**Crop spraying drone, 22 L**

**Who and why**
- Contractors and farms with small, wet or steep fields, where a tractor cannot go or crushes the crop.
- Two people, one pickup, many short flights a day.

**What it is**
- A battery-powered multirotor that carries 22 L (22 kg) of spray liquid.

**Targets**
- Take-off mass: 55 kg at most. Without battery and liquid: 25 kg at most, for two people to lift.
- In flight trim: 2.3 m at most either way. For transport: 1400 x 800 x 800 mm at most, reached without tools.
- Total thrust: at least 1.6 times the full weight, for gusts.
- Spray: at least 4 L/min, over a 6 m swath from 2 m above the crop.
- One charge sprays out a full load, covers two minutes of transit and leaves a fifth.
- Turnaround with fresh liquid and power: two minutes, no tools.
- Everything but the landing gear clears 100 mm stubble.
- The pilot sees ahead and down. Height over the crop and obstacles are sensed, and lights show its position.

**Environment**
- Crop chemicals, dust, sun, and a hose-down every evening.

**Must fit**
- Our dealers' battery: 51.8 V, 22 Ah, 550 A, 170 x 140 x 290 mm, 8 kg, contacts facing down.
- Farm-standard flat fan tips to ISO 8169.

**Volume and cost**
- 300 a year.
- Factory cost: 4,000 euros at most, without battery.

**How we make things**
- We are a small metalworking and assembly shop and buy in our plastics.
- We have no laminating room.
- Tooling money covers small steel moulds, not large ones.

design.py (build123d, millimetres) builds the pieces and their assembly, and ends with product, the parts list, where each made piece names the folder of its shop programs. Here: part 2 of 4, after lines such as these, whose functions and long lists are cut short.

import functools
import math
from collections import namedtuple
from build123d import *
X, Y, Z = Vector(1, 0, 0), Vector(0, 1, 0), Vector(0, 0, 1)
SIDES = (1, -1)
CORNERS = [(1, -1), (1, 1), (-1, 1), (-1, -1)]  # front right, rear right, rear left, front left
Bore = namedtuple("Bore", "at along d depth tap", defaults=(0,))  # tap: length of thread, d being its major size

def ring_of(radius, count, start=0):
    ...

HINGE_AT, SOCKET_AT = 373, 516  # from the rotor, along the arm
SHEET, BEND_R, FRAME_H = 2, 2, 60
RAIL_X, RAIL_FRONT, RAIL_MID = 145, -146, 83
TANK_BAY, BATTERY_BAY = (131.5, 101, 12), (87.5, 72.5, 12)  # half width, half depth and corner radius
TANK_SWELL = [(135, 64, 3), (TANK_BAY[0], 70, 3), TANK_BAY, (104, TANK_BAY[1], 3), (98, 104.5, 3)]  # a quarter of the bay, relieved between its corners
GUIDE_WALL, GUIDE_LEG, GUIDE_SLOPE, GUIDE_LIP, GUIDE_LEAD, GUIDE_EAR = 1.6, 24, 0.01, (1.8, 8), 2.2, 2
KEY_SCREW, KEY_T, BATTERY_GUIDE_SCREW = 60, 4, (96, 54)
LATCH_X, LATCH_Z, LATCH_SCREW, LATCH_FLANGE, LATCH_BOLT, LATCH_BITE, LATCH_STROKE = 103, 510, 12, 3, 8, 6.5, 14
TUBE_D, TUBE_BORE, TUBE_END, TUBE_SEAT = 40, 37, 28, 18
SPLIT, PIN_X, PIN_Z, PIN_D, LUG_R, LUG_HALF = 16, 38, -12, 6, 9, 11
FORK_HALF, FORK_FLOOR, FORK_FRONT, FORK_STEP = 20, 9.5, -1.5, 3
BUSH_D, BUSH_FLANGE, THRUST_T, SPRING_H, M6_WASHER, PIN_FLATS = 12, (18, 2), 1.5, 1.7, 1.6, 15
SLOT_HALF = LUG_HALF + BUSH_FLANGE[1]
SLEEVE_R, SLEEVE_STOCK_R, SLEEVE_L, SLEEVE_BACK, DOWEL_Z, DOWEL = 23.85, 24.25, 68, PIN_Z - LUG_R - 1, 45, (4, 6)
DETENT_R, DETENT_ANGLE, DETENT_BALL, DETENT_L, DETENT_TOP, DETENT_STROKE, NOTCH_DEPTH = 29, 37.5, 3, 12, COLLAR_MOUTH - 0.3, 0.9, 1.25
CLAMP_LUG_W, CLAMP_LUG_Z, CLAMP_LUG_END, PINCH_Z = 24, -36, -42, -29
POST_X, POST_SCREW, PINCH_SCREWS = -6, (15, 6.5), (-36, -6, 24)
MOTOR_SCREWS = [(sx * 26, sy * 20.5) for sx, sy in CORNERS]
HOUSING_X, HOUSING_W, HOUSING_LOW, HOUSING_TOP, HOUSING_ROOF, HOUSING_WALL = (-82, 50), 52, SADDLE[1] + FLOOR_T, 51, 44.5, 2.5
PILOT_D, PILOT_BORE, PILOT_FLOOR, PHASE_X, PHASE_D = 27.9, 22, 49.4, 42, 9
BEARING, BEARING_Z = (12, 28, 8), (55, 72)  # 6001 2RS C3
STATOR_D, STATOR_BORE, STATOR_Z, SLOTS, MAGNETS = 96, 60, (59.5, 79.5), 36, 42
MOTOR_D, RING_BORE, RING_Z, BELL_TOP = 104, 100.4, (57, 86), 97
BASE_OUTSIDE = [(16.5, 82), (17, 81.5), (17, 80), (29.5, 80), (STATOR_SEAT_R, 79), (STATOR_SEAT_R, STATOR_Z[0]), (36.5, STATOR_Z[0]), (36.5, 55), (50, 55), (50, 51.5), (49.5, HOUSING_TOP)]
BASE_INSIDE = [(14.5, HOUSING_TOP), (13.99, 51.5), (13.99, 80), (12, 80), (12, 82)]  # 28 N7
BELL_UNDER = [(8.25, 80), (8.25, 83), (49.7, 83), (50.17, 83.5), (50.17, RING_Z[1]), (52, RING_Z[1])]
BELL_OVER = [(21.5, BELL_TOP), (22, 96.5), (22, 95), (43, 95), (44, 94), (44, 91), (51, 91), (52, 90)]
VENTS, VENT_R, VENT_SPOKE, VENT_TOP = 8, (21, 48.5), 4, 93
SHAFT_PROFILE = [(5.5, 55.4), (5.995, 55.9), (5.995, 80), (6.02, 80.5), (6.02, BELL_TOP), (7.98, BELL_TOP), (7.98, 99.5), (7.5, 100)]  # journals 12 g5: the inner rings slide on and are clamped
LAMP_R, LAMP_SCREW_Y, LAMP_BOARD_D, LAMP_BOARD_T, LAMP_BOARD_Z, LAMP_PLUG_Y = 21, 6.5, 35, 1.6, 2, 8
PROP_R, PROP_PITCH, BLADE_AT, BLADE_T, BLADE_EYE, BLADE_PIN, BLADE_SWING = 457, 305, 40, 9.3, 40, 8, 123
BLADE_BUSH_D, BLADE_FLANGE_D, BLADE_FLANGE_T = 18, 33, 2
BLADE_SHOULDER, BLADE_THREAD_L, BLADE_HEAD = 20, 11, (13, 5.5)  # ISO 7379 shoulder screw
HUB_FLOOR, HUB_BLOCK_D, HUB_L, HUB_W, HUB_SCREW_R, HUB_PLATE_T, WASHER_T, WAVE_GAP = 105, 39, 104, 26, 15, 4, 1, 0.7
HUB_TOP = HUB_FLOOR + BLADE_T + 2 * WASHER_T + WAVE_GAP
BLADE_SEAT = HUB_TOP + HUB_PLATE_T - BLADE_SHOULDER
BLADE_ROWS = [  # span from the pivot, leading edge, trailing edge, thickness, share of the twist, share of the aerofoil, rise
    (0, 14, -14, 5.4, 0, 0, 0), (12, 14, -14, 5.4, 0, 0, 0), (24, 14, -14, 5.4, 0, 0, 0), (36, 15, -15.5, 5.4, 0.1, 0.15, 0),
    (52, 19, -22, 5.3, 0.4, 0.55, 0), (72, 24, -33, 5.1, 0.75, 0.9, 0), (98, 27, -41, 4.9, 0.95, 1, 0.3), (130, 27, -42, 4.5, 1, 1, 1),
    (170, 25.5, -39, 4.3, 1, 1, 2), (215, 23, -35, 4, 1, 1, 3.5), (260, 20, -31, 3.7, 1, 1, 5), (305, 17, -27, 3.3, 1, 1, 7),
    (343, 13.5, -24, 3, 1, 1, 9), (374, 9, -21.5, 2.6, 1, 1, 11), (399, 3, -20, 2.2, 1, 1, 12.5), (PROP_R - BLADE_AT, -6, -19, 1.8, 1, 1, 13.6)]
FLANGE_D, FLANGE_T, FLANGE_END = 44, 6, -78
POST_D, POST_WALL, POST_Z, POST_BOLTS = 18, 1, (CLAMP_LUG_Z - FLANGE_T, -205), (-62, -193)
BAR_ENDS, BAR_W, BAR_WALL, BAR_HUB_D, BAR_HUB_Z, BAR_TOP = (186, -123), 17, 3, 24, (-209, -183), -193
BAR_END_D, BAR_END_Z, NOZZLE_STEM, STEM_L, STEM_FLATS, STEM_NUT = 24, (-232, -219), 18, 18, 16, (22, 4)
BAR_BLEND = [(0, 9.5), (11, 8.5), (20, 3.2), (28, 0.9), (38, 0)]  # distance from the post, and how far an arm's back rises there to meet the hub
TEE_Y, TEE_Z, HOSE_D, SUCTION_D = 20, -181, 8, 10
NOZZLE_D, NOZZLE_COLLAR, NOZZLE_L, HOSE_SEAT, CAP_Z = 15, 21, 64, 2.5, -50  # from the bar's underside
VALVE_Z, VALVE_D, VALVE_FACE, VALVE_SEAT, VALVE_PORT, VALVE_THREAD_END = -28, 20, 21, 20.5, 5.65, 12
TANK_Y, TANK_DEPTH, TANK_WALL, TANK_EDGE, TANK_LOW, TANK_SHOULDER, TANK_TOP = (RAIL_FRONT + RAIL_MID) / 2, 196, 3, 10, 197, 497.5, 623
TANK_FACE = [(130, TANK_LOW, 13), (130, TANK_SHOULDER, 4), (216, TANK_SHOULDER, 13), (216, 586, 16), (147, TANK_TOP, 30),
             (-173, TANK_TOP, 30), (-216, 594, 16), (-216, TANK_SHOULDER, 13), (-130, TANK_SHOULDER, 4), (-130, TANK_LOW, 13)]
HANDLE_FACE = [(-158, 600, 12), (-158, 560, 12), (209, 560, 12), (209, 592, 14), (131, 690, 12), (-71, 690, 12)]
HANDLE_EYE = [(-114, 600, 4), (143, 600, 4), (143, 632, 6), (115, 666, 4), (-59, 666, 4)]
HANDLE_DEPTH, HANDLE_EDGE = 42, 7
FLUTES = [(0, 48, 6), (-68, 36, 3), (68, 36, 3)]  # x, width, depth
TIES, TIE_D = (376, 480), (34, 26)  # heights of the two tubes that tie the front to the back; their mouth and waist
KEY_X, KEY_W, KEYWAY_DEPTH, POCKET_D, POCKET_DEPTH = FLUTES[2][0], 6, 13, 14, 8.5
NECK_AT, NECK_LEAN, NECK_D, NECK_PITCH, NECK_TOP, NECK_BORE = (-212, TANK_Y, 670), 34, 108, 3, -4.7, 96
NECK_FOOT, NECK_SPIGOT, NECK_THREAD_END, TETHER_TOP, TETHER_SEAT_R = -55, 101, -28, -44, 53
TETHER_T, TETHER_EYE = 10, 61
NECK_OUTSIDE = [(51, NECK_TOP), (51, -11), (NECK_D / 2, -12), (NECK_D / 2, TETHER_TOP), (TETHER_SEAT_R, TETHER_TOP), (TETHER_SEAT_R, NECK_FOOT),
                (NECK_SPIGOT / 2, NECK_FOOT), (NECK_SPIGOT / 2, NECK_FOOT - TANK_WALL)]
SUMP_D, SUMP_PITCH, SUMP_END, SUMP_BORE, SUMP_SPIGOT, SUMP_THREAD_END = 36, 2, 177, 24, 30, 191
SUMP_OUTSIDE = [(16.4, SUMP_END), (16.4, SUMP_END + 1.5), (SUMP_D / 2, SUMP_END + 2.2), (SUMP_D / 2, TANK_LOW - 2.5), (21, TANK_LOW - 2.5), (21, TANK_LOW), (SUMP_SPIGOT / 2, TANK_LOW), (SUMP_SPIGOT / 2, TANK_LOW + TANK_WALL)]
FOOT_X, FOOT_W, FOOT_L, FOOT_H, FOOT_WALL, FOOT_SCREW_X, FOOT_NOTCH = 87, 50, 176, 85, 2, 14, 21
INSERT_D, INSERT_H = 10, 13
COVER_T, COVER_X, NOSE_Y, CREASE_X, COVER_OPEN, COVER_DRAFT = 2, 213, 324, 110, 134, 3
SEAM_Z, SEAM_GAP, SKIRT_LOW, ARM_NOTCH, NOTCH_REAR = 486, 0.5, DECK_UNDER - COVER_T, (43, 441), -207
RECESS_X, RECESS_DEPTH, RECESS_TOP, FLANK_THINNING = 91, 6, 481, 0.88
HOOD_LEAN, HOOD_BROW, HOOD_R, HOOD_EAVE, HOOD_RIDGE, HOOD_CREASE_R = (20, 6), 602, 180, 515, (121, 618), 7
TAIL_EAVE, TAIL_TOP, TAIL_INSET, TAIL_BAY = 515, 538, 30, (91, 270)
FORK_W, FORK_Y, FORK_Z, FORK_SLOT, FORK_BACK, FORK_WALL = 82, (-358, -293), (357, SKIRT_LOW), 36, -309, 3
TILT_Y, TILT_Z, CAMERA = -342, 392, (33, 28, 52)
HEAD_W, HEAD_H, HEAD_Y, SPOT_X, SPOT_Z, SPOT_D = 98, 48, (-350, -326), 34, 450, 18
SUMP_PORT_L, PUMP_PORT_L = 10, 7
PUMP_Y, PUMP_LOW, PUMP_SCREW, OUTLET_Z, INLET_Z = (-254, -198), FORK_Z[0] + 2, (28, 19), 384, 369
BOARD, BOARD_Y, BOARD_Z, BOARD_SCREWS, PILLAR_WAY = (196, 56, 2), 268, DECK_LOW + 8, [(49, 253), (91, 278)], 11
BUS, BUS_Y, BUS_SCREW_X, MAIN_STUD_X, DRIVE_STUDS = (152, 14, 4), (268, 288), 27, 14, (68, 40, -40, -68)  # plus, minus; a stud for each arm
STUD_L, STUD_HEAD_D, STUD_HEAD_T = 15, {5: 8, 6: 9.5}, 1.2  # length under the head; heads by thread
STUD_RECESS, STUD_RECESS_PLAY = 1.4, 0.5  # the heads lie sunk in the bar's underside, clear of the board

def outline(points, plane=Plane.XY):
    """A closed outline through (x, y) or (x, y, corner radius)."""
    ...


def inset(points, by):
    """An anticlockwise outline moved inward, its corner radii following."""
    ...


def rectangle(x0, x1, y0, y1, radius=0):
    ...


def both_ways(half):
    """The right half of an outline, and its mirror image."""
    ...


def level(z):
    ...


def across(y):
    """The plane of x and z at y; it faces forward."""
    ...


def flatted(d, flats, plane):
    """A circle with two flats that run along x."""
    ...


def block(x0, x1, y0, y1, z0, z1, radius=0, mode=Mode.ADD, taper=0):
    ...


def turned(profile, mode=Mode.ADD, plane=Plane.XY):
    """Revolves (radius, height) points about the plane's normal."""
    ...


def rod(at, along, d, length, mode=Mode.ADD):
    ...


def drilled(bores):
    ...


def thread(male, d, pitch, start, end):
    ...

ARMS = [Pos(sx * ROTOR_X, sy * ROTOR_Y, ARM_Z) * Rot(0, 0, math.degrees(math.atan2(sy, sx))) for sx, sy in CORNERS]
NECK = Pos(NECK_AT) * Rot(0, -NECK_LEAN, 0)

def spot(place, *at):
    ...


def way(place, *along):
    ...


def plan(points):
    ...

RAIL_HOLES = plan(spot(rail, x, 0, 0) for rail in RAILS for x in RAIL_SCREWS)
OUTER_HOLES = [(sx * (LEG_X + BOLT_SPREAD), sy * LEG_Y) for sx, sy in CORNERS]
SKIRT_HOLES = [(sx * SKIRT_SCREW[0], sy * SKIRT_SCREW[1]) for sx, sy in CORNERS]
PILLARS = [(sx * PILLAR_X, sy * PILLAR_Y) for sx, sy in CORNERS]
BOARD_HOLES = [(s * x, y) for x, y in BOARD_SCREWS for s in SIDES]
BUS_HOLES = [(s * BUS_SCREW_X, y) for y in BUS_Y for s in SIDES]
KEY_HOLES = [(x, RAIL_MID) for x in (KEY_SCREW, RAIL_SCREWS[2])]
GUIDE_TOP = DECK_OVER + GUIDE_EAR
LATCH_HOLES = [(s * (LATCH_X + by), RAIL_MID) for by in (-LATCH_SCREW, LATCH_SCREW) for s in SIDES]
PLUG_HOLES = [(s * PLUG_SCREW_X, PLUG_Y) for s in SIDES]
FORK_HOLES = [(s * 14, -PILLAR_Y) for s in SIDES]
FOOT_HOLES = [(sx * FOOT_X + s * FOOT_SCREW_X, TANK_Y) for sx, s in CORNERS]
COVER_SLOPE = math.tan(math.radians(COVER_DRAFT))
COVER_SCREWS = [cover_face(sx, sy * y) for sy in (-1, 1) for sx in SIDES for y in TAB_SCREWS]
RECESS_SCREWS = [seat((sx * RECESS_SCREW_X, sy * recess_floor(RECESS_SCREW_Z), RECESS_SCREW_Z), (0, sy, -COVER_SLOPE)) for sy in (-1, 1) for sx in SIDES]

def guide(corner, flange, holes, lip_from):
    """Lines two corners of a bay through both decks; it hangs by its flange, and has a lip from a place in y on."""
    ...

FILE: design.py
BASE_BORES = [*[Bore((x, y, HOUSING_TOP), Z, 4, STATOR_Z[0] - HOUSING_TOP, STATOR_Z[0] - HOUSING_TOP) for x, y in MOTOR_SCREWS],
              *[Bore((x, y, HOUSING_TOP), Z, 11, 29) for x, y in ring_of(22.8, 10)],
              *[Bore((x, y, HOUSING_TOP), Z, PHASE_D, 4) for x, y in ring_of(PHASE_X, 18)]]


def make_motor_base():
    """Bearing tube and stator seat, drilled through for cooling air and drainage."""
    with BuildPart() as part:
        turned(BASE_OUTSIDE + BASE_INSIDE)
        drilled(BASE_BORES)
    return part.part


SPACER = (12, BEARING[1] / 2 - 0.05, BEARING_Z[0] + BEARING[2], BEARING_Z[1])
INNER_SPACER = (BEARING[0] / 2 + 0.1, 8, *SPACER[2:])


def make_bearing_spacer():
    with BuildPart() as part:
        turned(rectangle(*SPACER))
    return part.part


def make_inner_spacer():
    """As long as the outer one, so that the shaft's screw clamps both inner rings without loading the balls."""
    with BuildPart() as part:
        turned(rectangle(*INNER_SPACER))
    return part.part


def vent_pockets():
    with BuildSketch() as sketch:
        Circle(VENT_R[1])
        Circle(VENT_R[0], mode=Mode.SUBTRACT)
        with PolarLocations(MOTOR_D / 4, VENTS):
            Rectangle(MOTOR_D / 2, VENT_SPOKE, mode=Mode.SUBTRACT)
        fillet(sketch.vertices(), 4.2)
    return sketch.sketch


HUB_SCREWS = ring_of(HUB_SCREW_R, 4, 45)
BELL_BORES = [Bore((x, y, BELL_TOP), -Z, 4, 14, 14) for x, y in HUB_SCREWS]


def make_motor_bell():
    """Its spokes work as a fan and throw the cooling air out at the rim."""
    with BuildPart() as part:
        turned([(BEARING[0] / 2, BELL_UNDER[0][1]), *BELL_UNDER, *BELL_OVER[::-1], (BEARING[0] / 2, BELL_TOP)])
        extrude(vent_pockets(), VENT_TOP, mode=Mode.SUBTRACT)
        drilled(BELL_BORES)
    return part.part


SHAFT_BORE = Bore((0, 0, SHAFT_PROFILE[0][1]), Z, 5, 14, 11)


def make_motor_shaft():
    with BuildPart() as part:
        turned([(0, SHAFT_PROFILE[0][1]), *SHAFT_PROFILE, (0, SHAFT_PROFILE[-1][1])])
        drilled([SHAFT_BORE])
    return part.part


def hub_plan():
    with BuildSketch() as sketch:
        SlotOverall(HUB_L, HUB_W)
        Circle(HUB_BLOCK_D / 2 + 1)
        fillet([v for v in sketch.vertices() if abs(v.X) < HUB_BLOCK_D / 2 and abs(v.Y) > 1], 8)
    return sketch.sketch


HUB_FITS = [*[Bore((s * BLADE_AT, 0, HUB_FLOOR), -Z, BLADE_PIN, HUB_FLOOR - BELL_TOP) for s in SIDES], Bore((0, 0, HUB_TOP), -Z, 16, HUB_TOP - BELL_TOP)]
HUB_BORES = [*[Bore((x, y, HUB_TOP), -Z, 4.5, HUB_TOP - BELL_TOP) for x, y in HUB_SCREWS], *HUB_FITS]
HUB_COUNTERBORES = [Bore((s * BLADE_AT, 0, BELL_TOP), Z, BLADE_HEAD[0] + 1, BLADE_SEAT - BELL_TOP) for s in SIDES]
PLATE_FITS = [Bore((s * BLADE_AT, 0, HUB_TOP + HUB_PLATE_T), -Z, BLADE_PIN, HUB_PLATE_T + 2) for s in SIDES]


def make_prop_hub():
    """Each blade bolt's shoulder stands in reamed seats of hub and plate, with its head trapped over the bell and a lock nut on top.

    A blade pulls 4.2 kN at 4500 rpm: 70 MPa on the seats, 210 MPa of bending in the shoulder, and nothing across the thread.
    """
    with BuildPart() as part:
        with BuildSketch(level(BELL_TOP)):
            add(hub_plan())
        extrude(amount=HUB_FLOOR - BELL_TOP)
        rod((0, 0, HUB_FLOOR), Z, HUB_BLOCK_D, HUB_TOP - HUB_FLOOR)
        drilled(HUB_BORES + HUB_COUNTERBORES)
    return part.part


def hub_plate_blank():
    with BuildPart() as part:
        with BuildSketch(level(HUB_TOP)):
            add(hub_plan())
            for holes, d in ((HUB_SCREWS, 4.5), ([(0, 0)], 16)):
                with Locations(holes):
                    Circle(d / 2, mode=Mode.SUBTRACT)
        extrude(amount=HUB_PLATE_T)
    return part.part


def make_hub_plate():
    with BuildPart() as part:
        add(hub_plate_blank())
        drilled(PLATE_FITS)
    return part.part


def blade_section(row, hand):
    """The upper and lower curve of one section, from the leading to the trailing edge."""
    span, lead, trail, thick, twist, foil, rise = row
    slope = twist * PROP_PITCH / (2 * math.pi * (span + BLADE_AT))
    curves = []
    for share in (0.5 + 0.3 * foil, -0.5 + 0.3 * foil):
        points = []
        for k in range(13):
            u = (1 - math.cos(k * math.pi / 12)) / 2
            oval, wing = (4 * u * (1 - u)) ** 0.36, 2.1 * u ** 0.45 * (1 - u) ** 0.65
            y = lead + (trail - lead) * u
            points.append((span, hand * y, rise + slope * y + share * thick * (oval + (wing - oval) * foil)))
        curves.append(Edge.make_spline(points, parameters=list(range(13))))
    return curves


BUSH_BORE_R = BLADE_PIN / 2 + 0.025
BUSH_UPPER = [(BLADE_BUSH_D / 2, BLADE_T / 2), (BLADE_BUSH_D / 2, BLADE_FLANGE_T / 2), (BLADE_FLANGE_D / 2, BLADE_FLANGE_T / 2)]


def make_blade_bush():
    """Moulded into the blade's eye, where its knurled flange spreads the pull."""
    upper = [(BUSH_BORE_R, BLADE_T / 2), *BUSH_UPPER]
    with BuildPart() as part:
        turned(upper + [(r, -z) for r, z in upper[::-1]])
    return part.part


def blade_eye():
    """With its bush: 21 MPa of bearing and 62 MPa at the hole's sides at 4500 rpm, where the damp nylon bears 110."""
    edge, face = BLADE_EYE / 2, BLADE_T / 2
    with BuildPart() as part:
        turned([(edge, 0), (edge - 0.1, face), (BUSH_BORE_R, face), (BUSH_BORE_R, -face), (edge - 0.1, -face)])
    return part.part


def blade(hand):
    with BuildPart() as part:
        add(Solid.make_loft([Wire(blade_section(row, hand)) for row in BLADE_ROWS]))
        rod((0, 0, -BLADE_T), Z, BLADE_EYE - 4, 2 * BLADE_T, Mode.SUBTRACT)
        add(blade_eye())
        add(make_blade_bush(), mode=Mode.SUBTRACT)
    return part.part


def make_blade_ccw():
    return blade(1)


def make_blade_cw():
    return blade(-1)


LENS_ROOM = [(0, -4), (17.8, -4), (17.7, LAMP_BOARD_Z + LAMP_BOARD_T), (17, LAMP_BOARD_Z + LAMP_BOARD_T), (16.9, 6), (16.6, 24.8, 16.4), (0, 24.8)]
LENS_BORES = [Bore((s * LAMP_SCREW_Y, PINCH_Z, 0), Z, 3.4, 3) for s in SIDES]


@functools.cache
def lens_body():
    with BuildPart() as part:
        turned([(0, -4), (19.8, -4), (19.9, 0), (LAMP_R, 0), (LAMP_R - 0.1, 5), (LAMP_R - 1.4, 27.4, 18.8), (0, 27.4)])
        block(-12, 12, -34, -15, 0, 3, 2.5, taper=1)
    return part.part


def make_lamp_lens():
    with BuildPart() as part:
        add(lens_body())
        turned(LENS_ROOM, Mode.SUBTRACT)
        drilled(LENS_BORES)
    return part.part


def make_lamp_board():
    with BuildPart() as part:
        rod((0, 0, 0), Z, LAMP_BOARD_D, LAMP_BOARD_T)
    return part.part


# Spray bar
POST_BORES = [Bore((0, POST_D / 2, z), -Y, 3.2, POST_D) for z in POST_BOLTS]


def make_drop_post():
    with BuildPart() as part:
        turned(rectangle(POST_D / 2 - POST_WALL, POST_D / 2, *POST_Z[::-1]))
        drilled(POST_BORES)
    return part.part


FLANGE_HOLES = ring_of(math.hypot(*POST_SCREW), 4, 45 + math.degrees(math.atan2(*POST_SCREW[::-1])))
FLANGE_SOCKET = [(0, POST_Z[0]), (POST_D / 2 + 0.13, POST_Z[0]), (POST_D / 2 + 0.47, FLANGE_END), (0, FLANGE_END)]
FLANGE_BOLT_Y = 11.9
FLANGE_BORE = Bore((0, 13, POST_BOLTS[0]), -Y, 3.2, 26)


@functools.cache
def flange_blank():
    with BuildPart() as part:
        turned([(0, CLAMP_LUG_Z), (FLANGE_D / 2, CLAMP_LUG_Z), (FLANGE_D / 2 - 0.1, POST_Z[0]), (12.2, POST_Z[0]), (11.65, FLANGE_END), (0, FLANGE_END)])
        turned(FLANGE_SOCKET, Mode.SUBTRACT)
        drilled(Bore((x, y, CLAMP_LUG_Z), -Z, 4.5, FLANGE_T) for x, y in FLANGE_HOLES)
    return part.part


def make_post_flange():
    """Four holes, of which each arm uses two: the bar then lies across the aircraft."""
    with BuildPart() as part:
        add(flange_blank())
        drilled([FLANGE_BORE])
    return part.part


BAR_BOLT_Y = 11.85
BAR_BORE = Bore((0, 13, POST_BOLTS[1]), -Y, 3.2, 26)
BAR_SOCKET = [(0, POST_Z[1]), (POST_D / 2 + 0.13, POST_Z[1]), (POST_D / 2 + 0.35, BAR_HUB_Z[1]), (0, BAR_HUB_Z[1])]


def bar_underside():
    """The lower edge of the crossbar from the front, left to right."""
    long, short = BAR_ENDS
    flat, hub = BAR_END_D / 2 + 1, BAR_HUB_D / 2 + 1
    return [(short - 30, BAR_END_Z[0]), (short + flat, BAR_END_Z[0]), (-hub, BAR_HUB_Z[0]), (hub, BAR_HUB_Z[0]), (long - flat, BAR_END_Z[0]), (long + 30, BAR_END_Z[0])]


def bar_arm(end, wall, start, stop):
    """One sloping arm of the crossbar between two distances from the post, or with a wall, the channel under it."""
    sections = []
    for x, rise in [(start, BAR_BLEND[0][1]), *BAR_BLEND[1:], (stop, 0)]:
        top = BAR_TOP + (BAR_END_Z[1] - 3.5 - BAR_TOP) * x / abs(end) - wall
        half = BAR_W / 2 - wall - 0.3
        section = both_ways([(half + 0.55, top + rise - 28), (half, top + rise, 3.5 - wall * 0.8)])
        sections.append(outline(section, Plane.YZ.offset(math.copysign(x, end))))
    with BuildPart() as part:
        loft(sections, ruled=True)
    return part.part


def bar_rooms():
    """Pockets under each arm with drafted ribs between them, and at each end an eye with two flats that clock the nozzle."""
    with BuildPart() as part:
        for end, count in zip(BAR_ENDS, (4, 3)):
            step = (abs(end) - (BAR_HUB_D + BAR_END_D) / 2 - 1) / count
            for k in range(count):
                block(*sorted(math.copysign(x, end) for x in (13 + k * step, 12 + (k + 1) * step)), -BAR_W, BAR_W, BAR_END_Z[0] - 10, BAR_HUB_Z[1], taper=0.8)
        add(bar_arm(BAR_ENDS[0], BAR_WALL, 1, BAR_ENDS[0]) + bar_arm(BAR_ENDS[1], BAR_WALL, 1, -BAR_ENDS[1]), mode=Mode.INTERSECT)
        for end in BAR_ENDS:
            loft([flatted(NOZZLE_STEM + play, STEM_FLATS + play, Plane((end, 0, z))) for z, play in ((BAR_END_Z[0], 0.5), (BAR_END_Z[1] + 1, 0.2))], ruled=True)
    return part.part.solids()


def below_bar():
    line = bar_underside()
    with BuildPart() as part:
        extrude(outline(line + [(line[-1][0], -262), (line[0][0], -262)], Plane.XZ), 40, both=True)
    return part.part


@functools.cache
def bar_body():
    with BuildPart() as part:
        turned([(0, BAR_HUB_Z[0]), (BAR_HUB_D / 2, BAR_HUB_Z[0]), (BAR_HUB_D / 2 - 0.25, BAR_HUB_Z[1]), (0, BAR_HUB_Z[1])])
        for end in BAR_ENDS:
            add(bar_arm(end, 0, 0, abs(end)))
            turned([(0, BAR_END_Z[0]), (BAR_END_D / 2, BAR_END_Z[0]), (BAR_END_D / 2 - 0.2, BAR_END_Z[1]), (0, BAR_END_Z[1])], plane=Plane((end, 0, 0)))
        add(below_bar(), mode=Mode.SUBTRACT)
        turned(BAR_SOCKET, Mode.SUBTRACT)
    return part.part


def make_crossbar():
    with BuildPart() as part:
        add(bar_body())
        add(bar_rooms(), mode=Mode.SUBTRACT)
        drilled([BAR_BORE])
    return part.part


# Tank
def pillow(face, depth, edge, wall):
    """An outline from the front, drawn out both ways from the tank's parting with 1 degree of draft and rounded."""
    half = depth / 2 - wall
    with BuildPart() as part:
        loft([outline(inset(face, wall + abs(y) * math.tan(math.radians(1))), across(TANK_Y + y)) for y in (half, 0, -half)], ruled=True)
        ends = part.faces().sort_by(Axis.Y)
        fillet(ends[0].edges() + ends[-1].edges(), edge - wall)
    return part.part


def handle(wall):
    with BuildPart() as part:
        for face, sign, mode in ((HANDLE_FACE, 1, Mode.ADD), (HANDLE_EYE, -1, Mode.SUBTRACT)):
            extrude(outline(inset(face, sign * wall), across(TANK_Y)), HANDLE_DEPTH / 2 - wall, both=True, taper=sign, mode=mode)
        ends = part.faces().sort_by(Axis.Y)
        fillet(ends[0].edges() + ends[-1].edges(), HANDLE_EDGE - wall)
    return part.part


def neck_boss(wall):
    """It runs down at the neck's lean into the foot of the handle."""
    side = inset([(-20, -108), (56, -108), (56, NECK_FOOT, 4), (-20, NECK_FOOT)], wall)[1:3]
    with BuildPart() as part:
        turned([(0, side[0][1]), *side, (0, side[-1][1])], plane=Plane(NECK))
    return part.part


TANK_BACK = TANK_Y + TANK_DEPTH / 2


def dimple(at, along, d, depth, draft, wall):
    """A blind pocket, round which the wall closes."""
    turned([(0, -1), (d / 2 + wall, -1), (d / 2 + wall - draft, depth + wall, 1 + wall), (0, depth + wall)], Mode.SUBTRACT, Plane(at, z_dir=along))


@functools.cache
def tank_body(wall=0):
    """The tank as a solid, or with a wall, the room inside it."""
    with BuildPart() as part:
        add(pillow(TANK_FACE, TANK_DEPTH, TANK_EDGE, wall))
        for x, width, depth in FLUTES:
            for side in SIDES:
                face = TANK_Y + side * TANK_DEPTH / 2
                flute = [(x + s * w, face + side * d, 12) for s, w, d in ((-1, width / 2 + 14, 7), (-1, width / 2 - 2 * depth, -depth), (1, width / 2 - 2 * depth, -depth), (1, width / 2 + 14, 7))]
                flute = [(*flute[0][:2], 0), flute[1], flute[2], (*flute[3][:2], 0)][::side]
                extrude(outline(inset(flute, -wall), level(TANK_LOW - 5)), 440, mode=Mode.SUBTRACT)
        add([handle(wall), neck_boss(wall)])
        if wall:
            fillet(part.edges(Select.NEW), wall + 0.6)
        keyway = [(KEY_X + x, TANK_BACK + y, r) for x, y, r in both_ways([(KEY_W, -KEYWAY_DEPTH, 4), (KEY_W + 3, 5, 0)])]
        extrude(outline(inset(keyway, -wall), level(TANK_LOW - 5)), 440, mode=Mode.SUBTRACT)
        half, (mouth, waist) = TANK_DEPTH / 2, (d / 2 + wall for d in TIE_D)
        for z in TIES:
            turned([(0, -half), (mouth, -half), (waist, 0), (mouth, half), (0, half)], Mode.SUBTRACT, Plane((0, TANK_Y, z), z_dir=Y))
        for side in SIDES:
            dimple((side * LATCH_X, TANK_BACK, LATCH_Z + (POCKET_D - LATCH_BOLT) / 2 - 0.8), -Y, POCKET_D, POCKET_DEPTH, 0.3, wall)
        for x, y in FOOT_HOLES:
            dimple((x, y, TANK_LOW), Z, INSERT_D, INSERT_H, 0, wall)
    return part.part


TANK_BORES = [Bore((0, TANK_Y, TANK_LOW), Z, SUMP_SPIGOT, 5)]


def make_tank():
    """Holds 23 L to the brim, 22 L of it liquid. The inserts for its feet are set hot into blind moulded sockets, so only the sump pierces the floor."""
    with BuildPart() as part:
        add(tank_body())
        add(tank_body(TANK_WALL), mode=Mode.SUBTRACT)
        rod(spot(NECK, 0, 0, NECK_FOOT + 1), way(NECK, 0, 0, -1), NECK_SPIGOT, TANK_WALL + 2, Mode.SUBTRACT)
        drilled(TANK_BORES)
    return part.part


def make_tank_neck():
    """Spin-welded into the tank, like the sump boss."""
    with BuildPart() as part:
        turned(NECK_OUTSIDE + [(NECK_BORE / 2, NECK_OUTSIDE[-1][1]), (NECK_BORE / 2, NECK_TOP)])
    return part.part


def make_sump_boss():
    with BuildPart() as part:
        turned(SUMP_OUTSIDE + [(SUMP_BORE / 2, SUMP_OUTSIDE[-1][1]), (SUMP_BORE / 2, SUMP_END)])
    return part.part


FILLER_MOUTH, FILLER_ROOF, FILLER_THREAD_END = -23, -3, -6.5
FILLER_ROOM = [(0, FILLER_ROOF), (52.2, FILLER_ROOF), (52.4, FILLER_MOUTH), (0, FILLER_MOUTH)]
VENT_HOLE, VENT_Z = 6, (2, 4.5)
FILLER_VENT = [(0, FILLER_ROOF), (9, FILLER_ROOF), (8.8, VENT_Z[0]), (0, VENT_Z[0])]


@functools.cache
def filler_body():
    with BuildPart() as part:
        turned([(0, FILLER_MOUTH), (57.2, FILLER_MOUTH), (56.8, 0, 3), (11.6, 0), (11.3, VENT_Z[1], 1.5), (0, VENT_Z[1])])
        with BuildSketch(level(FILLER_MOUTH)):
            with PolarLocations(58, 24):
                RectangleRounded(5, 3.6, 0.6)
        extrude(amount=20, taper=1)
        rod((0, 0, 0), Z, VENT_HOLE, VENT_Z[1], Mode.SUBTRACT)
    return part.part


def filler_blank():
    with BuildPart() as part:
        add(filler_body())
        turned(FILLER_ROOM, Mode.SUBTRACT)
        turned(FILLER_VENT, Mode.SUBTRACT)
    return part.part


def make_filler_cap():
    """A valve in its dome lets air in as the tank empties."""
    with BuildPart() as part:
        add(filler_blank())
        rod((0, 0, FILLER_MOUTH), Z, NECK_D, FILLER_THREAD_END - FILLER_MOUTH, Mode.SUBTRACT)
    return part.part


def make_filler_seal():
    with BuildPart() as part:
        turned(rectangle(NECK_BORE / 2 + 1.1, FILLER_ROOM[1][0] - 0.1, FILLER_ROOF - 2, FILLER_ROOF))
    return part.part


def make_tether_ring():
    """Rubber: it stretches over the thread into its seat on the neck."""
    with BuildPart() as part:
        with BuildSketch(level(NECK_FOOT)):
            Circle(TETHER_SEAT_R + 4)
            add(outline(rectangle(TETHER_SEAT_R, TETHER_EYE + 7, -7, 7, 4)))
            Circle(TETHER_SEAT_R - 0.2, mode=Mode.SUBTRACT)
            with Locations((TETHER_EYE, 0)):
                Circle(3.6, mode=Mode.SUBTRACT)
        extrude(amount=TETHER_T)
    return part.part


SUMP_CAP_TOP, SUMP_CAP_FLOOR, SUMP_CORE_R = SUMP_THREAD_END - 1, SUMP_END - 1.7, SUMP_D / 2 - 0.541 * SUMP_PITCH
SUMP_CAP_OUTSIDE = [(20.5, 165), (22.5, 167), (22.5, SUMP_CAP_TOP - 0.5), (22, SUMP_CAP_TOP)]
SUMP_CAP_INSIDE = [(SUMP_D / 2, SUMP_CAP_TOP), (SUMP_D / 2, SUMP_END + 0.4), (SUMP_CORE_R, SUMP_END + 0.4), (SUMP_CORE_R, SUMP_CAP_FLOOR), (6, SUMP_CAP_FLOOR), (6, SUMP_CAP_OUTSIDE[0][1])]


def make_sump_cap():
    with BuildPart() as part:
        turned(SUMP_CAP_OUTSIDE + SUMP_CAP_INSIDE)
    return part.part


def make_sump_seal():
    with BuildPart() as part:
        turned(rectangle(SUMP_BORE / 2, SUMP_OUTSIDE[0][0], SUMP_CAP_FLOOR, SUMP_CAP_FLOOR + 2))
    return part.part


def foot_body(wall):
    """Its top follows the draft of the tank's floor, and bears on it all over."""
    rise = FOOT_L * math.tan(math.radians(1))
    with BuildPart() as part:
        sections = [outline(inset(rectangle(-FOOT_W / 2, FOOT_W / 2, -FOOT_L / 2, FOOT_L / 2, 5), wall + slim), level(z)) for z, slim in ((-FOOT_H, 0), (rise, 1.5))]
        loft(sections, ruled=True)
        extrude(outline([(0, -wall), (FOOT_L, rise - wall), (FOOT_L, 10), (-FOOT_L, 10), (-FOOT_L, rise - wall)], Plane.YZ), FOOT_W, both=True, mode=Mode.SUBTRACT)
    return part.part


def foot_notch():
    with BuildPart() as part:
        extrude(outline([(-12, -FOOT_H), (12, -FOOT_H), (0, FOOT_NOTCH + 3 - FOOT_H, 2)], Plane.XZ), FOOT_L, both=True)
    return part.part


FOOT_BORES = [Bore((s * FOOT_SCREW_X, 0, 1), -Z, 5.5, FOOT_WALL + 2) for s in SIDES]


def make_tank_foot():
    """The tank stands on these when it is lifted out."""
    with BuildPart() as part:
        add(foot_body(0))
        add([foot_body(FOOT_WALL), foot_notch()], mode=Mode.SUBTRACT)
        drilled(FOOT_BORES)
    return part.part

def make_tank_guide():
    """Drawn about the tank's middle. Two hold its stiff corners with 1 mm of play, and leave its walls 6.5 mm to swell."""
    (w, d, r), rail = TANK_BAY, RAIL_MID - TANK_Y
    flange = both_ways([TANK_SWELL[-1], (w - GUIDE_LEG, d - GUIDE_WALL), (w, d - GUIDE_WALL), (w, rail + 7, 3)])
    return guide(TANK_BAY, flange, [(x, rail) for x, y in RAIL_HOLES[13:14] + KEY_HOLES + LATCH_HOLES], d - GUIDE_WALL)


def make_tank_key():
    """Its tongue stands in the tank's keyway, and lets the tank in only one way round."""
    front, rear, left, tip = RAIL_MID - 7, RAIL_MID + 7, KEY_HOLES[1][0] - 7, TANK_BACK - KEYWAY_DEPTH + 4
    with BuildPart() as part:
        extrude(outline([(left, front, 3), (KEY_X - KEY_W, front, 3), (KEY_X - KEY_W / 2, tip, 2.5), (KEY_X + KEY_W / 2, tip, 2.5), (KEY_X + KEY_W + 2, rear, 3), (left, rear, 3)], level(GUIDE_TOP)), KEY_T)
        drilled(Bore((x, y, GUIDE_TOP), Z, 4.5, KEY_T) for x, y in KEY_HOLES)
    return part.part


# Covers
def cover_plan(by, z, radius=12):
    """The plan of a cover at the nose, drawn on past its open side."""
    half = [(CREASE_X, -NOSE_Y, radius), (COVER_X, COVER_X - CREASE_X - NOSE_Y, radius), (COVER_X, -COVER_OPEN + 60)]
    return outline(inset(both_ways(half), by), level(z))


@functools.cache
def hood_body(wall=0):
    """One arc, swept across the nose and at 45 degrees along each facet, under a gabled roof."""
    lean = math.hypot(1, COVER_SLOPE) * wall
    gable = [(COVER_X + COVER_SLOPE * 10, SEAM_Z - 10), (COVER_X - COVER_SLOPE * (HOOD_EAVE - SEAM_Z), HOOD_EAVE)]
    gable = both_ways(gable + [tuple(a + 1.2 * (b - a) for a, b in zip(gable[1], HOOD_RIDGE))])
    lean_back, rise = (math.tan(math.radians(angle)) for angle in HOOD_LEAN)
    brow = (-NOSE_Y + lean_back * (HOOD_BROW - SEAM_Z), HOOD_BROW)
    nose = [(-NOSE_Y - 20 * lean_back, SEAM_Z - 20), (brow[0] + 600, SEAM_Z - 20), (brow[0] + 600, HOOD_BROW + 600 * rise), (*brow, HOOD_R)]
    with BuildPart() as part:
        extrude(outline(inset(gable, lean), across(-COVER_OPEN + 12)), NOSE_Y)
        for side in (0, 1, -1):
            profile = outline(inset(nose, wall), Plane.YZ.offset(side * (CREASE_X - 0.4 * wall)))
            extrude(profile, 560, dir=Vector(1, side, 0).normalized(), both=True, mode=Mode.INTERSECT)
        sides = lambda edge: [face.normal_at(edge @ 0.5) for face in part.faces() if any(edge.is_same(e) for e in face.edges())]
        creases = [e for e in part.edges() if e.center().Z > SEAM_Z - 7 and e.center().Y < -COVER_OPEN + 11 and Vector.get_angle(*sides(e)) > 1]
        fillet(creases, HOOD_CREASE_R - wall)
    return part.part


def cover_bores(screws):
    return [Bore(screw.position, -way(screw, 0, 0, 1), 3.4, 3) for screw in screws]


def make_canopy():
    with BuildPart() as part:
        add(hood_body())
        add(hood_body(COVER_T), mode=Mode.SUBTRACT)
        block(-250, 250, -400, -COVER_OPEN, SEAM_Z, 700, mode=Mode.INTERSECT)
        drilled(cover_bores(COVER_SCREWS[:4]))
    return part.part


@functools.cache
def skirt_body(wall=0):
    low, high, flank = SKIRT_LOW + wall, SEAM_Z + 10, FLANK_THINNING * wall  # the flanks thin as they are drawn
    with BuildPart() as part:
        loft([cover_plan(flank + COVER_SLOPE * (SEAM_Z - z), z) for z in (low, high)], ruled=True)
        recess = []
        for z, depth in ((SKIRT_LOW - 1, RECESS_DEPTH), (RECESS_TOP - 4 + 0.4 * wall, RECESS_DEPTH), (RECESS_TOP + 5 + 0.4 * wall, RECESS_DEPTH - 9)):
            floor = -NOSE_Y + COVER_SLOPE * (SEAM_Z - z) + depth
            half = [(RECESS_X + 8 - COVER_SLOPE * (z - SKIRT_LOW), floor - 12), (RECESS_X - 4 - COVER_SLOPE * (z - SKIRT_LOW), floor, 4)]
            recess.append(outline(inset(both_ways(half), -flank), level(z)))
        loft(recess, ruled=True, mode=Mode.SUBTRACT)
        fillet([edge for edge in part.faces().sort_by(Axis.Z)[0].edges() if edge.center().Y < -COVER_OPEN + 50], COVER_T + 1.5 - wall)
    return part.part


SKIRT_OPENING = both_ways([(112, -291, 6), (187, -232, 6), (187, -COVER_OPEN + 20)])
SKIRT_BORES = [*[Bore((x, y, SKIRT_LOW), Z, d, COVER_T) for holes, d in ((SKIRT_HOLES + PILLARS, 4.5), (OUTER_HOLES, 9)) for x, y in holes if y < 0],
               Bore((0, -NOSE_Y + 6, SPOT_Z + 4), Y, 8, 6), *cover_bores(RECESS_SCREWS[:2])]


def arm_notch(k):
    """Cut along the arm through the facet, and square through the side."""
    side = CORNERS[k][0]
    along = plan(spot(ARMS[k], x, -side * ARM_NOTCH[0] / 2, 0) for x in (-490, -425))
    return [(x, y, 5) for x, y in along + [(side * 240, NOTCH_REAR), (side * 185, NOTCH_REAR)]]


def make_skirt():
    """The lower band of the nose, and turned about, of the tail."""
    with BuildPart() as part:
        add(skirt_body())
        add(skirt_body(COVER_T), mode=Mode.SUBTRACT)
        block(-250, 250, -400, -COVER_OPEN, 0, SEAM_Z - SEAM_GAP, mode=Mode.INTERSECT)
        extrude(outline(SKIRT_OPENING, level(SKIRT_LOW)), COVER_T + 1, mode=Mode.SUBTRACT)
        for k in (0, 3):
            extrude(outline(arm_notch(k), level(ARM_NOTCH[1])), 50, mode=Mode.SUBTRACT)
        drilled(SKIRT_BORES)
    return part.part


@functools.cache
def tail_body(wall=0):
    rows = [(SEAM_Z - 10, -COVER_SLOPE * 10), (TAIL_EAVE, COVER_SLOPE * (TAIL_EAVE - SEAM_Z)), (TAIL_TOP, TAIL_INSET)]
    side = inset([(COVER_X - by, z) for z, by in rows] + [(0, TAIL_TOP), (0, rows[0][0])], wall)[:3]
    side[0] = (side[0][0] + COVER_SLOPE * wall, rows[0][0])
    with BuildPart() as part:
        loft([cover_plan(COVER_X - x, z, radius) for (x, z, *_), radius in zip(side, (12, 12, TAIL_INSET + 10))], ruled=True)
    return part.part


TAIL_OPENING = rectangle(-TAIL_BAY[0], TAIL_BAY[0], -TAIL_BAY[1], -COVER_OPEN + 20, 8)


def make_tail_cover():
    """Drawn as a nose and fitted turned about, round the battery"""
    with BuildPart() as part:
        add(tail_body())
        add(tail_body(COVER_T), mode=Mode.SUBTRACT)
        block(-250, 250, -400, -COVER_OPEN, SEAM_Z, 700, mode=Mode.INTERSECT)
        extrude(outline(TAIL_OPENING, level(TAIL_EAVE)), 40, mode=Mode.SUBTRACT)
        drilled(cover_bores(COVER_SCREWS[:4]))
    return part.part


HEAD_SCREWS = [(s * 12, sum(HEAD_Y) / 2) for s in SIDES]
TILT_SCREWS = [(TILT_Y + s * 8, TILT_Z) for s in SIDES]
POD_X = FORK_W / 2 - FORK_WALL


def make_camera_fork():
    """Two hollow cheeks, open below, on a back block that ties the pump tray to the deck."""
    w, slot = FORK_W / 2, FORK_SLOT / 2
    with BuildPart() as part:
        block(-w, w, *FORK_Y, *FORK_Z, 4)
        block(-slot, slot, FORK_Y[0], FORK_BACK, FORK_Z[0], FORK_Z[1] - 5, mode=Mode.SUBTRACT)
        block(slot - 1, POD_X, FORK_Y[0] + 2, FORK_BACK - 8, FORK_Z[0], FORK_Z[1] - 5, mode=Mode.SUBTRACT)
        block(-POD_X, -slot - 5, FORK_Y[0] + 2, FORK_BACK - 8, FORK_Z[0], FORK_Z[1] - 5, mode=Mode.SUBTRACT)
        for side in SIDES:
            block(*sorted((side * 21, side * POD_X)), FORK_BACK - 5, FORK_Y[1], FORK_Z[0], FORK_Z[1] - 6, mode=Mode.SUBTRACT)
        block(-18, 18, FORK_BACK + 3, FORK_Y[1], FORK_Z[0] + 14, FORK_Z[1] - 6, mode=Mode.SUBTRACT)
        drilled(Bore((x, y, FORK_Z[1]), -Z, 4.5, 6) for x, y in PILLARS if y < 0)
        drilled(Bore((x, y, FORK_Z[0]), Z, 2.3, 11) for x, y in FORK_HOLES)
        drilled(Bore((x, y, FORK_Z[1]), -Z, 3.4, 5) for x, y in HEAD_SCREWS)
        drilled(Bore((w, y, z), -X, 3.4, FORK_WALL) for y, z in TILT_SCREWS)
        drilled([Bore((-w, TILT_Y, TILT_Z), X, 8, FORK_WALL), Bore((-slot, TILT_Y, TILT_Z), -X, 4.4, 5), Bore((28, FORK_BACK - 9, 412), Y, 7, 5)])
    return part.part


def make_headlamp_housing():
    w, low = HEAD_W / 2, FORK_Z[1]
    face = [(-w + 9, low, 6), (w - 9, low, 6), (w, low + 12, 10), (w, low + HEAD_H - 14, 14), (w - 14, low + HEAD_H, 14),
            (-w + 14, low + HEAD_H, 14), (-w, low + HEAD_H - 14, 14), (-w, low + 12, 10)]
    with BuildPart() as part:
        extrude(outline(face, across(HEAD_Y[1])), HEAD_Y[1] - HEAD_Y[0])
        fillet(part.faces().sort_by(Axis.Y)[0].edges(), 2.5)
        extrude(outline(inset(face, 2.5), across(HEAD_Y[1])), HEAD_Y[1] - HEAD_Y[0] - 5, mode=Mode.SUBTRACT)
        for x, y in HEAD_SCREWS:
            block(x - 4, x + 4, HEAD_Y[0] + 4, y + 4, low + 1, low + 12)
        extrude(outline(rectangle(-24, 24, low + 36, low + 40, 1.5), across(HEAD_Y[0])), -1.5, mode=Mode.SUBTRACT)
        drilled(Bore((s * SPOT_X, HEAD_Y[0], SPOT_Z), Y, SPOT_D + 0.2, 5) for s in SIDES)
        drilled(Bore((x, y, low), Z, 2.3, 10) for x, y in HEAD_SCREWS)
    return part.part


def make_distribution_board():
    """Carries the bus bars and the three fused outlets."""
    with BuildPart() as part:
        block(-BOARD[0] / 2, BOARD[0] / 2, -BOARD[1] / 2, BOARD[1] / 2, 0, BOARD[2])
        drilled(Bore((x, y - BOARD_Y, 0), Z, d, BOARD[2]) for holes, d in ((BOARD_HOLES + BUS_HOLES, 3.2), (PLUG_HOLES, PILLAR_WAY)) for x, y in holes)
    return part.part


BUS_STUD_BORES = [Bore((x, 0, BUS[2]), -Z, d, BUS[2] + 2) for x, d in ((MAIN_STUD_X, 6), *[(x, 5) for x in DRIVE_STUDS])]
BUS_RECESSES = [Bore((bore.at[0], 0, 0), Z, STUD_HEAD_D[bore.d] + STUD_RECESS_PLAY, STUD_RECESS) for bore in BUS_STUD_BORES]
BUS_BORES = [Bore((s * BUS_SCREW_X, 0, BUS[2]), -Z, 3.4, BUS[2]) for s in SIDES]


def make_bus_bar():
    """56 mm2 of copper, fed in the middle: either half carries two drives, 1.7 A/mm2 at their rating and 4.1 at their peak."""
    with BuildPart() as part:
        block(-BUS[0] / 2, BUS[0] / 2, -BUS[1] / 2, BUS[1] / 2, 0, BUS[2])
        drilled(BUS_STUD_BORES + BUS_RECESSES + BUS_BORES)
    return part.part


# Standard parts and bought units
CAP_HEADS, BUTTON_HEADS, KEYS = {3: 5.5, 4: 7, 5: 8.5}, {3: (5.7, 1.65), 4: (7.6, 2.2), 5: (9.5, 2.75)}, {3: 2, 4: 2.5, 5: 3}
LOCK_NUTS, CLINCH_NUTS = {3: (5.5, 2.4, 4), 4: (7, 3.2, 5), 5: (8, 4.7, 6.2), 6: (10, 5.2, 7)}, {3: (4.2, 6.3, 1.5), 4: (5.4, 7.9, 2)}


def hexagon(flats, z0, z1, mode=Mode.ADD, plane=Plane.XY):
    extrude(outline(ring_of(flats / math.sqrt(3), 6), plane.offset(z0)), z1 - z0, mode=mode)


def shank(d, length):
    return [(0, -length), (0.38 * d, -length), (d / 2, 0.12 * d - length), (d / 2, 0)]


def cap_screw(d, length):
    with BuildPart() as part:
        r = CAP_HEADS[d] / 2
        turned([*shank(d, length), (r, 0), (r, 0.9 * d), (0.9 * r, d), (0, d)])
        hexagon(KEYS[d] + 0.5, 0.45 * d, d, Mode.SUBTRACT)
    return part.part


def button_screw(d, length):
    with BuildPart() as part:
        r, h = BUTTON_HEADS[d][0] / 2, BUTTON_HEADS[d][1]
        turned([*shank(d, length), (r, 0), (r, 0.15 * h), (0.9 * r, 0.42 * h), (0.42 * r, h), (0, h)])
        hexagon(KEYS[d], 0.35 * h, h, Mode.SUBTRACT)
    return part.part


def tapping_screw(length):
    with BuildPart() as part:
        turned([(0, -length), (0.3, -length), (1.45, 2.3 - length), (1.45, 0), (2.75, 0), (2.75, 1.4), (1.8, 2.4), (0, 2.4)])
        block(-1.4, 1.4, -0.3, 0.3, 1.2, 2.4, mode=Mode.SUBTRACT)
        block(-0.3, 0.3, -1.4, 1.4, 1.2, 2.4, mode=Mode.SUBTRACT)
    return part.part


def shoulder_screw(d, shoulder, size, length, head, height):
    with BuildPart() as part:
        turned([(0, -shoulder - length), (size / 2, -shoulder - length), (size / 2, -shoulder), (d / 2 - 0.02, -shoulder), (d / 2 - 0.02, 0), (head / 2, 0), (head / 2, height - 0.6), (head / 2 - 0.6, height), (0, height)])
        hexagon(d / 2, 0.3 * height, height, Mode.SUBTRACT)
    return part.part


def lock_nut(d):
    flats, body, height = LOCK_NUTS[d]
    with BuildPart() as part:
        hexagon(flats, 0, body)
        turned([(0, body), (0.47 * flats, body), (0.4 * flats, height), (0, height)])
        rod((0, 0, 0), Z, d, height, Mode.SUBTRACT)
    return part.part


def clinch_nut(d):
    neck, body, height = CLINCH_NUTS[d]
    with BuildPart() as part:
        turned([(d / 2, -0.9), (neck / 2, -0.9), (neck / 2, 0), (body / 2, 0), (body / 2, height), (d / 2, height)])
    return part.part


def ring(bore, outside, height):
    with BuildPart() as part:
        turned(rectangle(bore / 2, outside / 2, 0, height))
    return part.part


def cable_bush(hole, bore, length):
    """Its flange stands on z = 0."""
    with BuildPart() as part:
        turned([(bore / 2, -length), (hole / 2 + 0.15, -length), (hole / 2 + 0.15, 0), (hole / 2 + 1, 0), (hole / 2 + 1, 1), (bore / 2, 1)])
    return part.part


def grommet(hole):
    """For a deck whose top is z = 0."""
    r = hole / 2
    with BuildPart() as part:
        turned([(r - 2, -SHEET - 1.5), (r, -SHEET - 1.5), (r + 0.8, -SHEET), (r, -SHEET), (r, 0), (r + 2, 0), (r + 2, 1.5), (r - 2, 1.5)])
    return part.part


def hinge_bush():
    r, flange = BUSH_D / 2 + 0.02, BUSH_FLANGE[0] / 2
    with BuildPart() as part:
        turned([(PIN_D / 2, -FORK_HALF), (r, -FORK_HALF), (r, -SLOT_HALF), (flange, -SLOT_HALF), (flange, -LUG_HALF), (PIN_D / 2, -LUG_HALF)])
    return part.part


def conical_washer():
    with BuildPart() as part:
        turned([(3.2, SPRING_H - 1.5), (7, 0), (7, 1.5), (3.2, SPRING_H)])
    return part.part


def vent_valve():
    """A duckbill that lets air in and keeps the liquid back; its groove sits in the cap's dome."""
    r = VENT_HOLE / 2
    with BuildPart() as part:
        turned([(1.5, VENT_Z[1] + 1), (r + 1.5, VENT_Z[1] + 1), (r + 1.5, VENT_Z[1]), (r + 0.15, VENT_Z[1]), (r + 0.15, VENT_Z[0]), (r + 0.7, VENT_Z[0]), (r - 1.5, -6), (0.5, -6), (1.5, VENT_Z[0])])
    return part.part


def o_ring(bore, cord):
    with BuildPart() as part:
        Torus((bore + cord) / 2, cord / 2)
    return part.part


def hex_spacer(flats, d, length):
    with BuildPart() as part:
        hexagon(flats, 0, length)
        rod((0, 0, 0), Z, d, length, Mode.SUBTRACT)
    return part.part


def foot_insert():
    with BuildPart() as part:
        turned([(2.5, 0), (INSERT_D / 2, 0), (INSERT_D / 2, INSERT_H, 1), (0, INSERT_H), (0, INSERT_H - 1.5), (2.5, INSERT_H - 1.5)])
    return part.part


LATCH_Y = (RAIL_MID - 5.5, RAIL_MID + 25)


def tank_latch():
    with BuildPart() as part:
        block(-LATCH_SCREW - 6, LATCH_SCREW + 6, LATCH_Y[0], RAIL_MID + 6.5, GUIDE_TOP, GUIDE_TOP + LATCH_FLANGE, 2)
        block(-6, 6, LATCH_Y[0], RAIL_MID + 6.5, GUIDE_TOP, LATCH_Z)
        rod((0, LATCH_Y[0], LATCH_Z), Y, 14, LATCH_Y[1] - LATCH_Y[0])
        rod((0, LATCH_Y[0], LATCH_Z), Y, LATCH_BOLT + 0.1, LATCH_Y[1] - LATCH_Y[0], Mode.SUBTRACT)
        drilled(Bore((s * LATCH_SCREW, RAIL_MID, GUIDE_TOP), Z, 4.5, LATCH_FLANGE) for s in SIDES)
    return part.part


def latch_bolt():
    """Its spring shoots it into a pocket in the tank's back; pulled, it rests open."""
    tip, r, knob = TANK_BACK - LATCH_BITE, LATCH_BOLT / 2, LATCH_Y[1]
    with BuildPart() as part:
        turned([(0, tip), (r - 1, tip), (r, tip + 1), (r, knob), (6, knob), (5, knob + 7), (9, knob + 9), (9, knob + 13, 2), (0, knob + 13)], plane=Plane((0, 0, LATCH_Z), z_dir=Y))
    return part.part


COUPLING_L, COUPLING_SEAT, COUPLING_CATCH = 19, 5, (14, 16)


def sump_coupling():
    """Drawn coupled, with its valve open; the thumb latch is behind."""
    with BuildPart() as part:
        rod((0, 0, -SUMP_PORT_L), Z, 12, SUMP_PORT_L)
        hexagon(17, 0, 4)
        rod((0, 0, 4), Z, 16.5, COUPLING_L - 4)
        block(-12, -6, -4.5, 4.5, 9, COUPLING_L - 1, 1)
        turned([(0, -SUMP_PORT_L), (3.5, -SUMP_PORT_L), (3.5, COUPLING_SEAT), (5.5, COUPLING_SEAT), (5.5, COUPLING_CATCH[0]), (5, COUPLING_CATCH[0]), (5.5, COUPLING_CATCH[1]),
                (5.5, COUPLING_L), (0, COUPLING_L)], Mode.SUBTRACT)
    return part.part


def sump_elbow():
    with BuildPart() as part:
        turned([(0, COUPLING_SEAT), (4.8, COUPLING_SEAT), (5.5, COUPLING_SEAT + 2), (5.5, COUPLING_CATCH[0]), (4.9, COUPLING_CATCH[0]), (4.9, COUPLING_CATCH[1]), (5.5, COUPLING_CATCH[1]),
                (5.5, SUMP_STAND - 8.5), (8.5, SUMP_STAND - 8.5), (8.5, SUMP_STAND + 8.5, 3), (0, SUMP_STAND + 8.5)])
        fitting([((0, 0, SUMP_STAND), X, 18)], SUCTION_D)
        rod((0, 0, 0), Z, 7, SUMP_STAND + 2, Mode.SUBTRACT)
    return part.part


def arm_tube():
    """Both ends are drilled in one jig, level through the flanks, where lift doesn't stress the wall."""
    with BuildPart() as part:
        turned(rectangle(TUBE_BORE / 2, TUBE_D / 2, TUBE_SEAT - HINGE_AT, TUBE_END), plane=Plane.YZ)
        drilled(Bore((x, -TUBE_D / 2, 0), Y, DOWEL[0], TUBE_D) for x in (DOWEL_Z - HINGE_AT, 0))
    return part.part


def dowel(d, length):
    with BuildPart() as part:
        turned([(0, 0), (0.4 * d, 0), (d / 2, 0.1 * d), (d / 2, length - 0.1 * d), (0.4 * d, length), (0, length)])
    return part.part


def detent_case():
    with BuildPart() as part:
        turned([(0, -DETENT_L), (2.5, -DETENT_L), (2.5, 0), (DETENT_BALL / 2 + 0.03, 0), (DETENT_BALL / 2 + 0.03, -8), (0, -8)])
    return part.part


def detent_ball():
    """The ball with the plunger behind it."""
    with BuildPart() as part:
        turned([(0, DETENT_STROKE - 8), (DETENT_BALL / 2, DETENT_STROKE - 8), (DETENT_BALL / 2, DETENT_STROKE, DETENT_BALL / 2 - 0.05), (0, DETENT_STROKE)])
    return part.part


def stator():
    with BuildPart() as part:
        with BuildSketch(level(STATOR_Z[0])):
            Circle(36)
            Circle(STATOR_BORE / 2, mode=Mode.SUBTRACT)
            with PolarLocations(41, SLOTS):
                Rectangle(12.5, 3)
            with PolarLocations(STATOR_D / 2 - 0.6, SLOTS):
                Rectangle(1, 6.6)
        extrude(amount=STATOR_Z[1] - STATOR_Z[0])
        with BuildSketch(level(STATOR_Z[0] - 2.5)):
            with PolarLocations(41.8, SLOTS):
                RectangleRounded(9, 6, 1.5)
        extrude(amount=STATOR_Z[1] - STATOR_Z[0] + 5)
    return part.part


def magnet_ring():
    with BuildPart() as part:
        turned(rectangle(RING_BORE / 2, MOTOR_D / 2, *RING_Z))
        with BuildSketch(level(STATOR_Z[0])):
            with PolarLocations(49.5, MAGNETS):
                Rectangle(2, 6)
        extrude(amount=STATOR_Z[1] - STATOR_Z[0])
    return part.part


ESC_END = 12


def speed_controller():
    with BuildPart() as part:
        block(-74, ESC_END, -14.5, 14.5, 36, HOUSING_ROOF, 2)
        block(-34, ESC_END, -14.5, 14.5, 28, 36, 2)
        for y in (-7, 7):
            rod((-70, y, 33), X, 12.5, 30)
    return part.part


def push_socket(at, along, hose, length):
    """One leg of a push-in fitting, with its release collar."""
    r = hose / 2 + 3
    turned([(0, 0), (r, 0), (r, length - 3), (r - 1.5, length - 3), (r - 1.5, length - 1.5), (r, length - 1.5), (r, length), (0, length)], plane=Plane(at, z_dir=along))


def fitting(legs, hose):
    """A push-in fitting with open passages, from (start, direction, length) legs."""
    for at, along, length in legs:
        push_socket(at, along, hose, length)
    for at, along, length in legs:
        rod(at, along, hose - 2.5, length, Mode.SUBTRACT)
        rod(Vector(at) + along * length, -along, hose, 8, Mode.SUBTRACT)


def bar_tee():
    with BuildPart() as part:
        block(-5, 5, BAR_BOLT_Y, BAR_BOLT_Y + 4, POST_BOLTS[1] - 5, TEE_Z)
        block(-7.5, 7.5, TEE_Y - 7.5, TEE_Y + 7.5, TEE_Z - 7.5, TEE_Z + 7.5)
        fitting([((0, TEE_Y, TEE_Z), along, 20) for along in (X, -X, Z)], HOSE_D)
        rod((0, 0, POST_BOLTS[1]), Y, 3.2, TEE_Y, Mode.SUBTRACT)
    return part.part


TEE_SCREW = Bore((0, -10, 14), Y, 3, 9, 9)


def suction_tee():
    with BuildPart() as part:
        block(-5, 5, -10, 0, 0, 19)
        block(-8.5, 8.5, -8.5, 8.5, -8.5, 8.5)
        fitting([((0, 0, 0), along, 20) for along in (X, -X, -Z)], SUCTION_D)
        drilled([TEE_SCREW])
    return part.part


def elbow(stand, size, length):
    """Screwed in along -z; its mouth looks along x."""
    with BuildPart() as part:
        rod((0, 0, -length), Z, size, length)
        hexagon(size + 5, 0, 4)
        turned([(0, 4), (6.5, 4), (6.5, stand - 8.5), (8.5, stand - 8.5), (8.5, stand + 8.5, 3), (0, stand + 8.5)])
        fitting([((0, 0, stand), X, 18)], SUCTION_D)
        rod((0, 0, -length), Z, 7, length + stand + 2, Mode.SUBTRACT)
    return part.part


def outlet_fitting():
    with BuildPart() as part:
        rod((0, 0, -PUMP_PORT_L), Z, 10, PUMP_PORT_L)
        hexagon(13, 0, 8)
        fitting([((0, 0, 0), Z, 24)], HOSE_D)
        rod((0, 0, -PUMP_PORT_L), Z, HOSE_D - 2.5, PUMP_PORT_L, Mode.SUBTRACT)
    return part.part


METER_X, METER_OUT = 82, 110


def flow_meter():
    with BuildPart() as part:
        turned([(0, -9), (15, -9), (15, 4), (16, 4), (16, 7), (12, 10), (0, 10)])
        rod((-28, 0, 0), X, HOSE_D, 28)
        fitting([((0, 0, 0), X, METER_OUT - METER_X)], HOSE_D)
        rod((-28, 0, 0), X, HOSE_D - 2.5, 28, Mode.SUBTRACT)
    return part.part


SPLITTER_L, SPLITTER_Y, LINK_DROOP, LINK_R = 42, 7.5, 24, 40


def splitter():
    with BuildPart() as part:
        block(15, 24, -14.9, 14.9, -7.5, 7.5, 3)
        fitting([((19, 0, 0), -X, 19), *[((19, s * SPLITTER_Y, 0), X, SPLITTER_L - 19) for s in SIDES]], HOSE_D)
        rod((19.5, -SPLITTER_Y, 0), Y, 4, 2 * SPLITTER_Y, Mode.SUBTRACT)
    return part.part


LINK_BEND = Vector(14, 0, 0)
LINK_END = Pos(LINK_BEND) * Rot(0, LINK_DROOP, 0) * Pos(18, 0, 0)


def link_hose(points):
    with BuildPart() as part:
        with BuildLine() as path:
            FilletPolyline(*points, radius=LINK_R) if len(points) > 2 else Line(*points)
        with BuildSketch(Plane(points[0], z_dir=X)):
            Circle(HOSE_D / 2)
            Circle(HOSE_D / 2 - 1.25, mode=Mode.SUBTRACT)
        sweep(path=path.line)
    return part.part


PUMP_PORT = 38
PUMP_BORES = [Bore((sx * PUMP_SCREW[0], sy * PUMP_SCREW[1], 0), Z, 3, 9, 9) for sx, sy in CORNERS]
PUMP_PORTS = [thread(False, 10, 1, (s * PUMP_PORT, 0, z - PUMP_LOW), (s * (PUMP_PORT - 8), 0, z - PUMP_LOW)) for s, z in ((1, OUTLET_Z), (-1, INLET_Z))]


def pump_case():
    with BuildPart() as part:
        block(-PUMP_PORT, PUMP_PORT, -26, 26, 0, 36, 8)
        block(-27, 27, -25.5, 25.5, 36, 58, 10)
        turned([(0, 58), (25, 58), (25, 104), (23, 106), (4.05, 106), (4.05, 70), (0, 70)])
        drilled(PUMP_BORES)
        for port in PUMP_PORTS:
            rod(port["from"], Vector(port["to"]) - Vector(port["from"]), port["d"], 8, Mode.SUBTRACT)
    return part.part


def pump_rotor():
    with BuildPart() as part:
        turned([(0, 70), (4, 70), (4, 107), (22, 107), (22, 120), (19, 123), (0, 123)])
        drilled(Bore((x, y, 123), -Z, 7, 4) for x, y in ring_of(13, 6))
    return part.part


VALVE_AXIS = Plane((0, 0, VALVE_Z), z_dir=X)
TIP_SEAT = -NOZZLE_L - 4
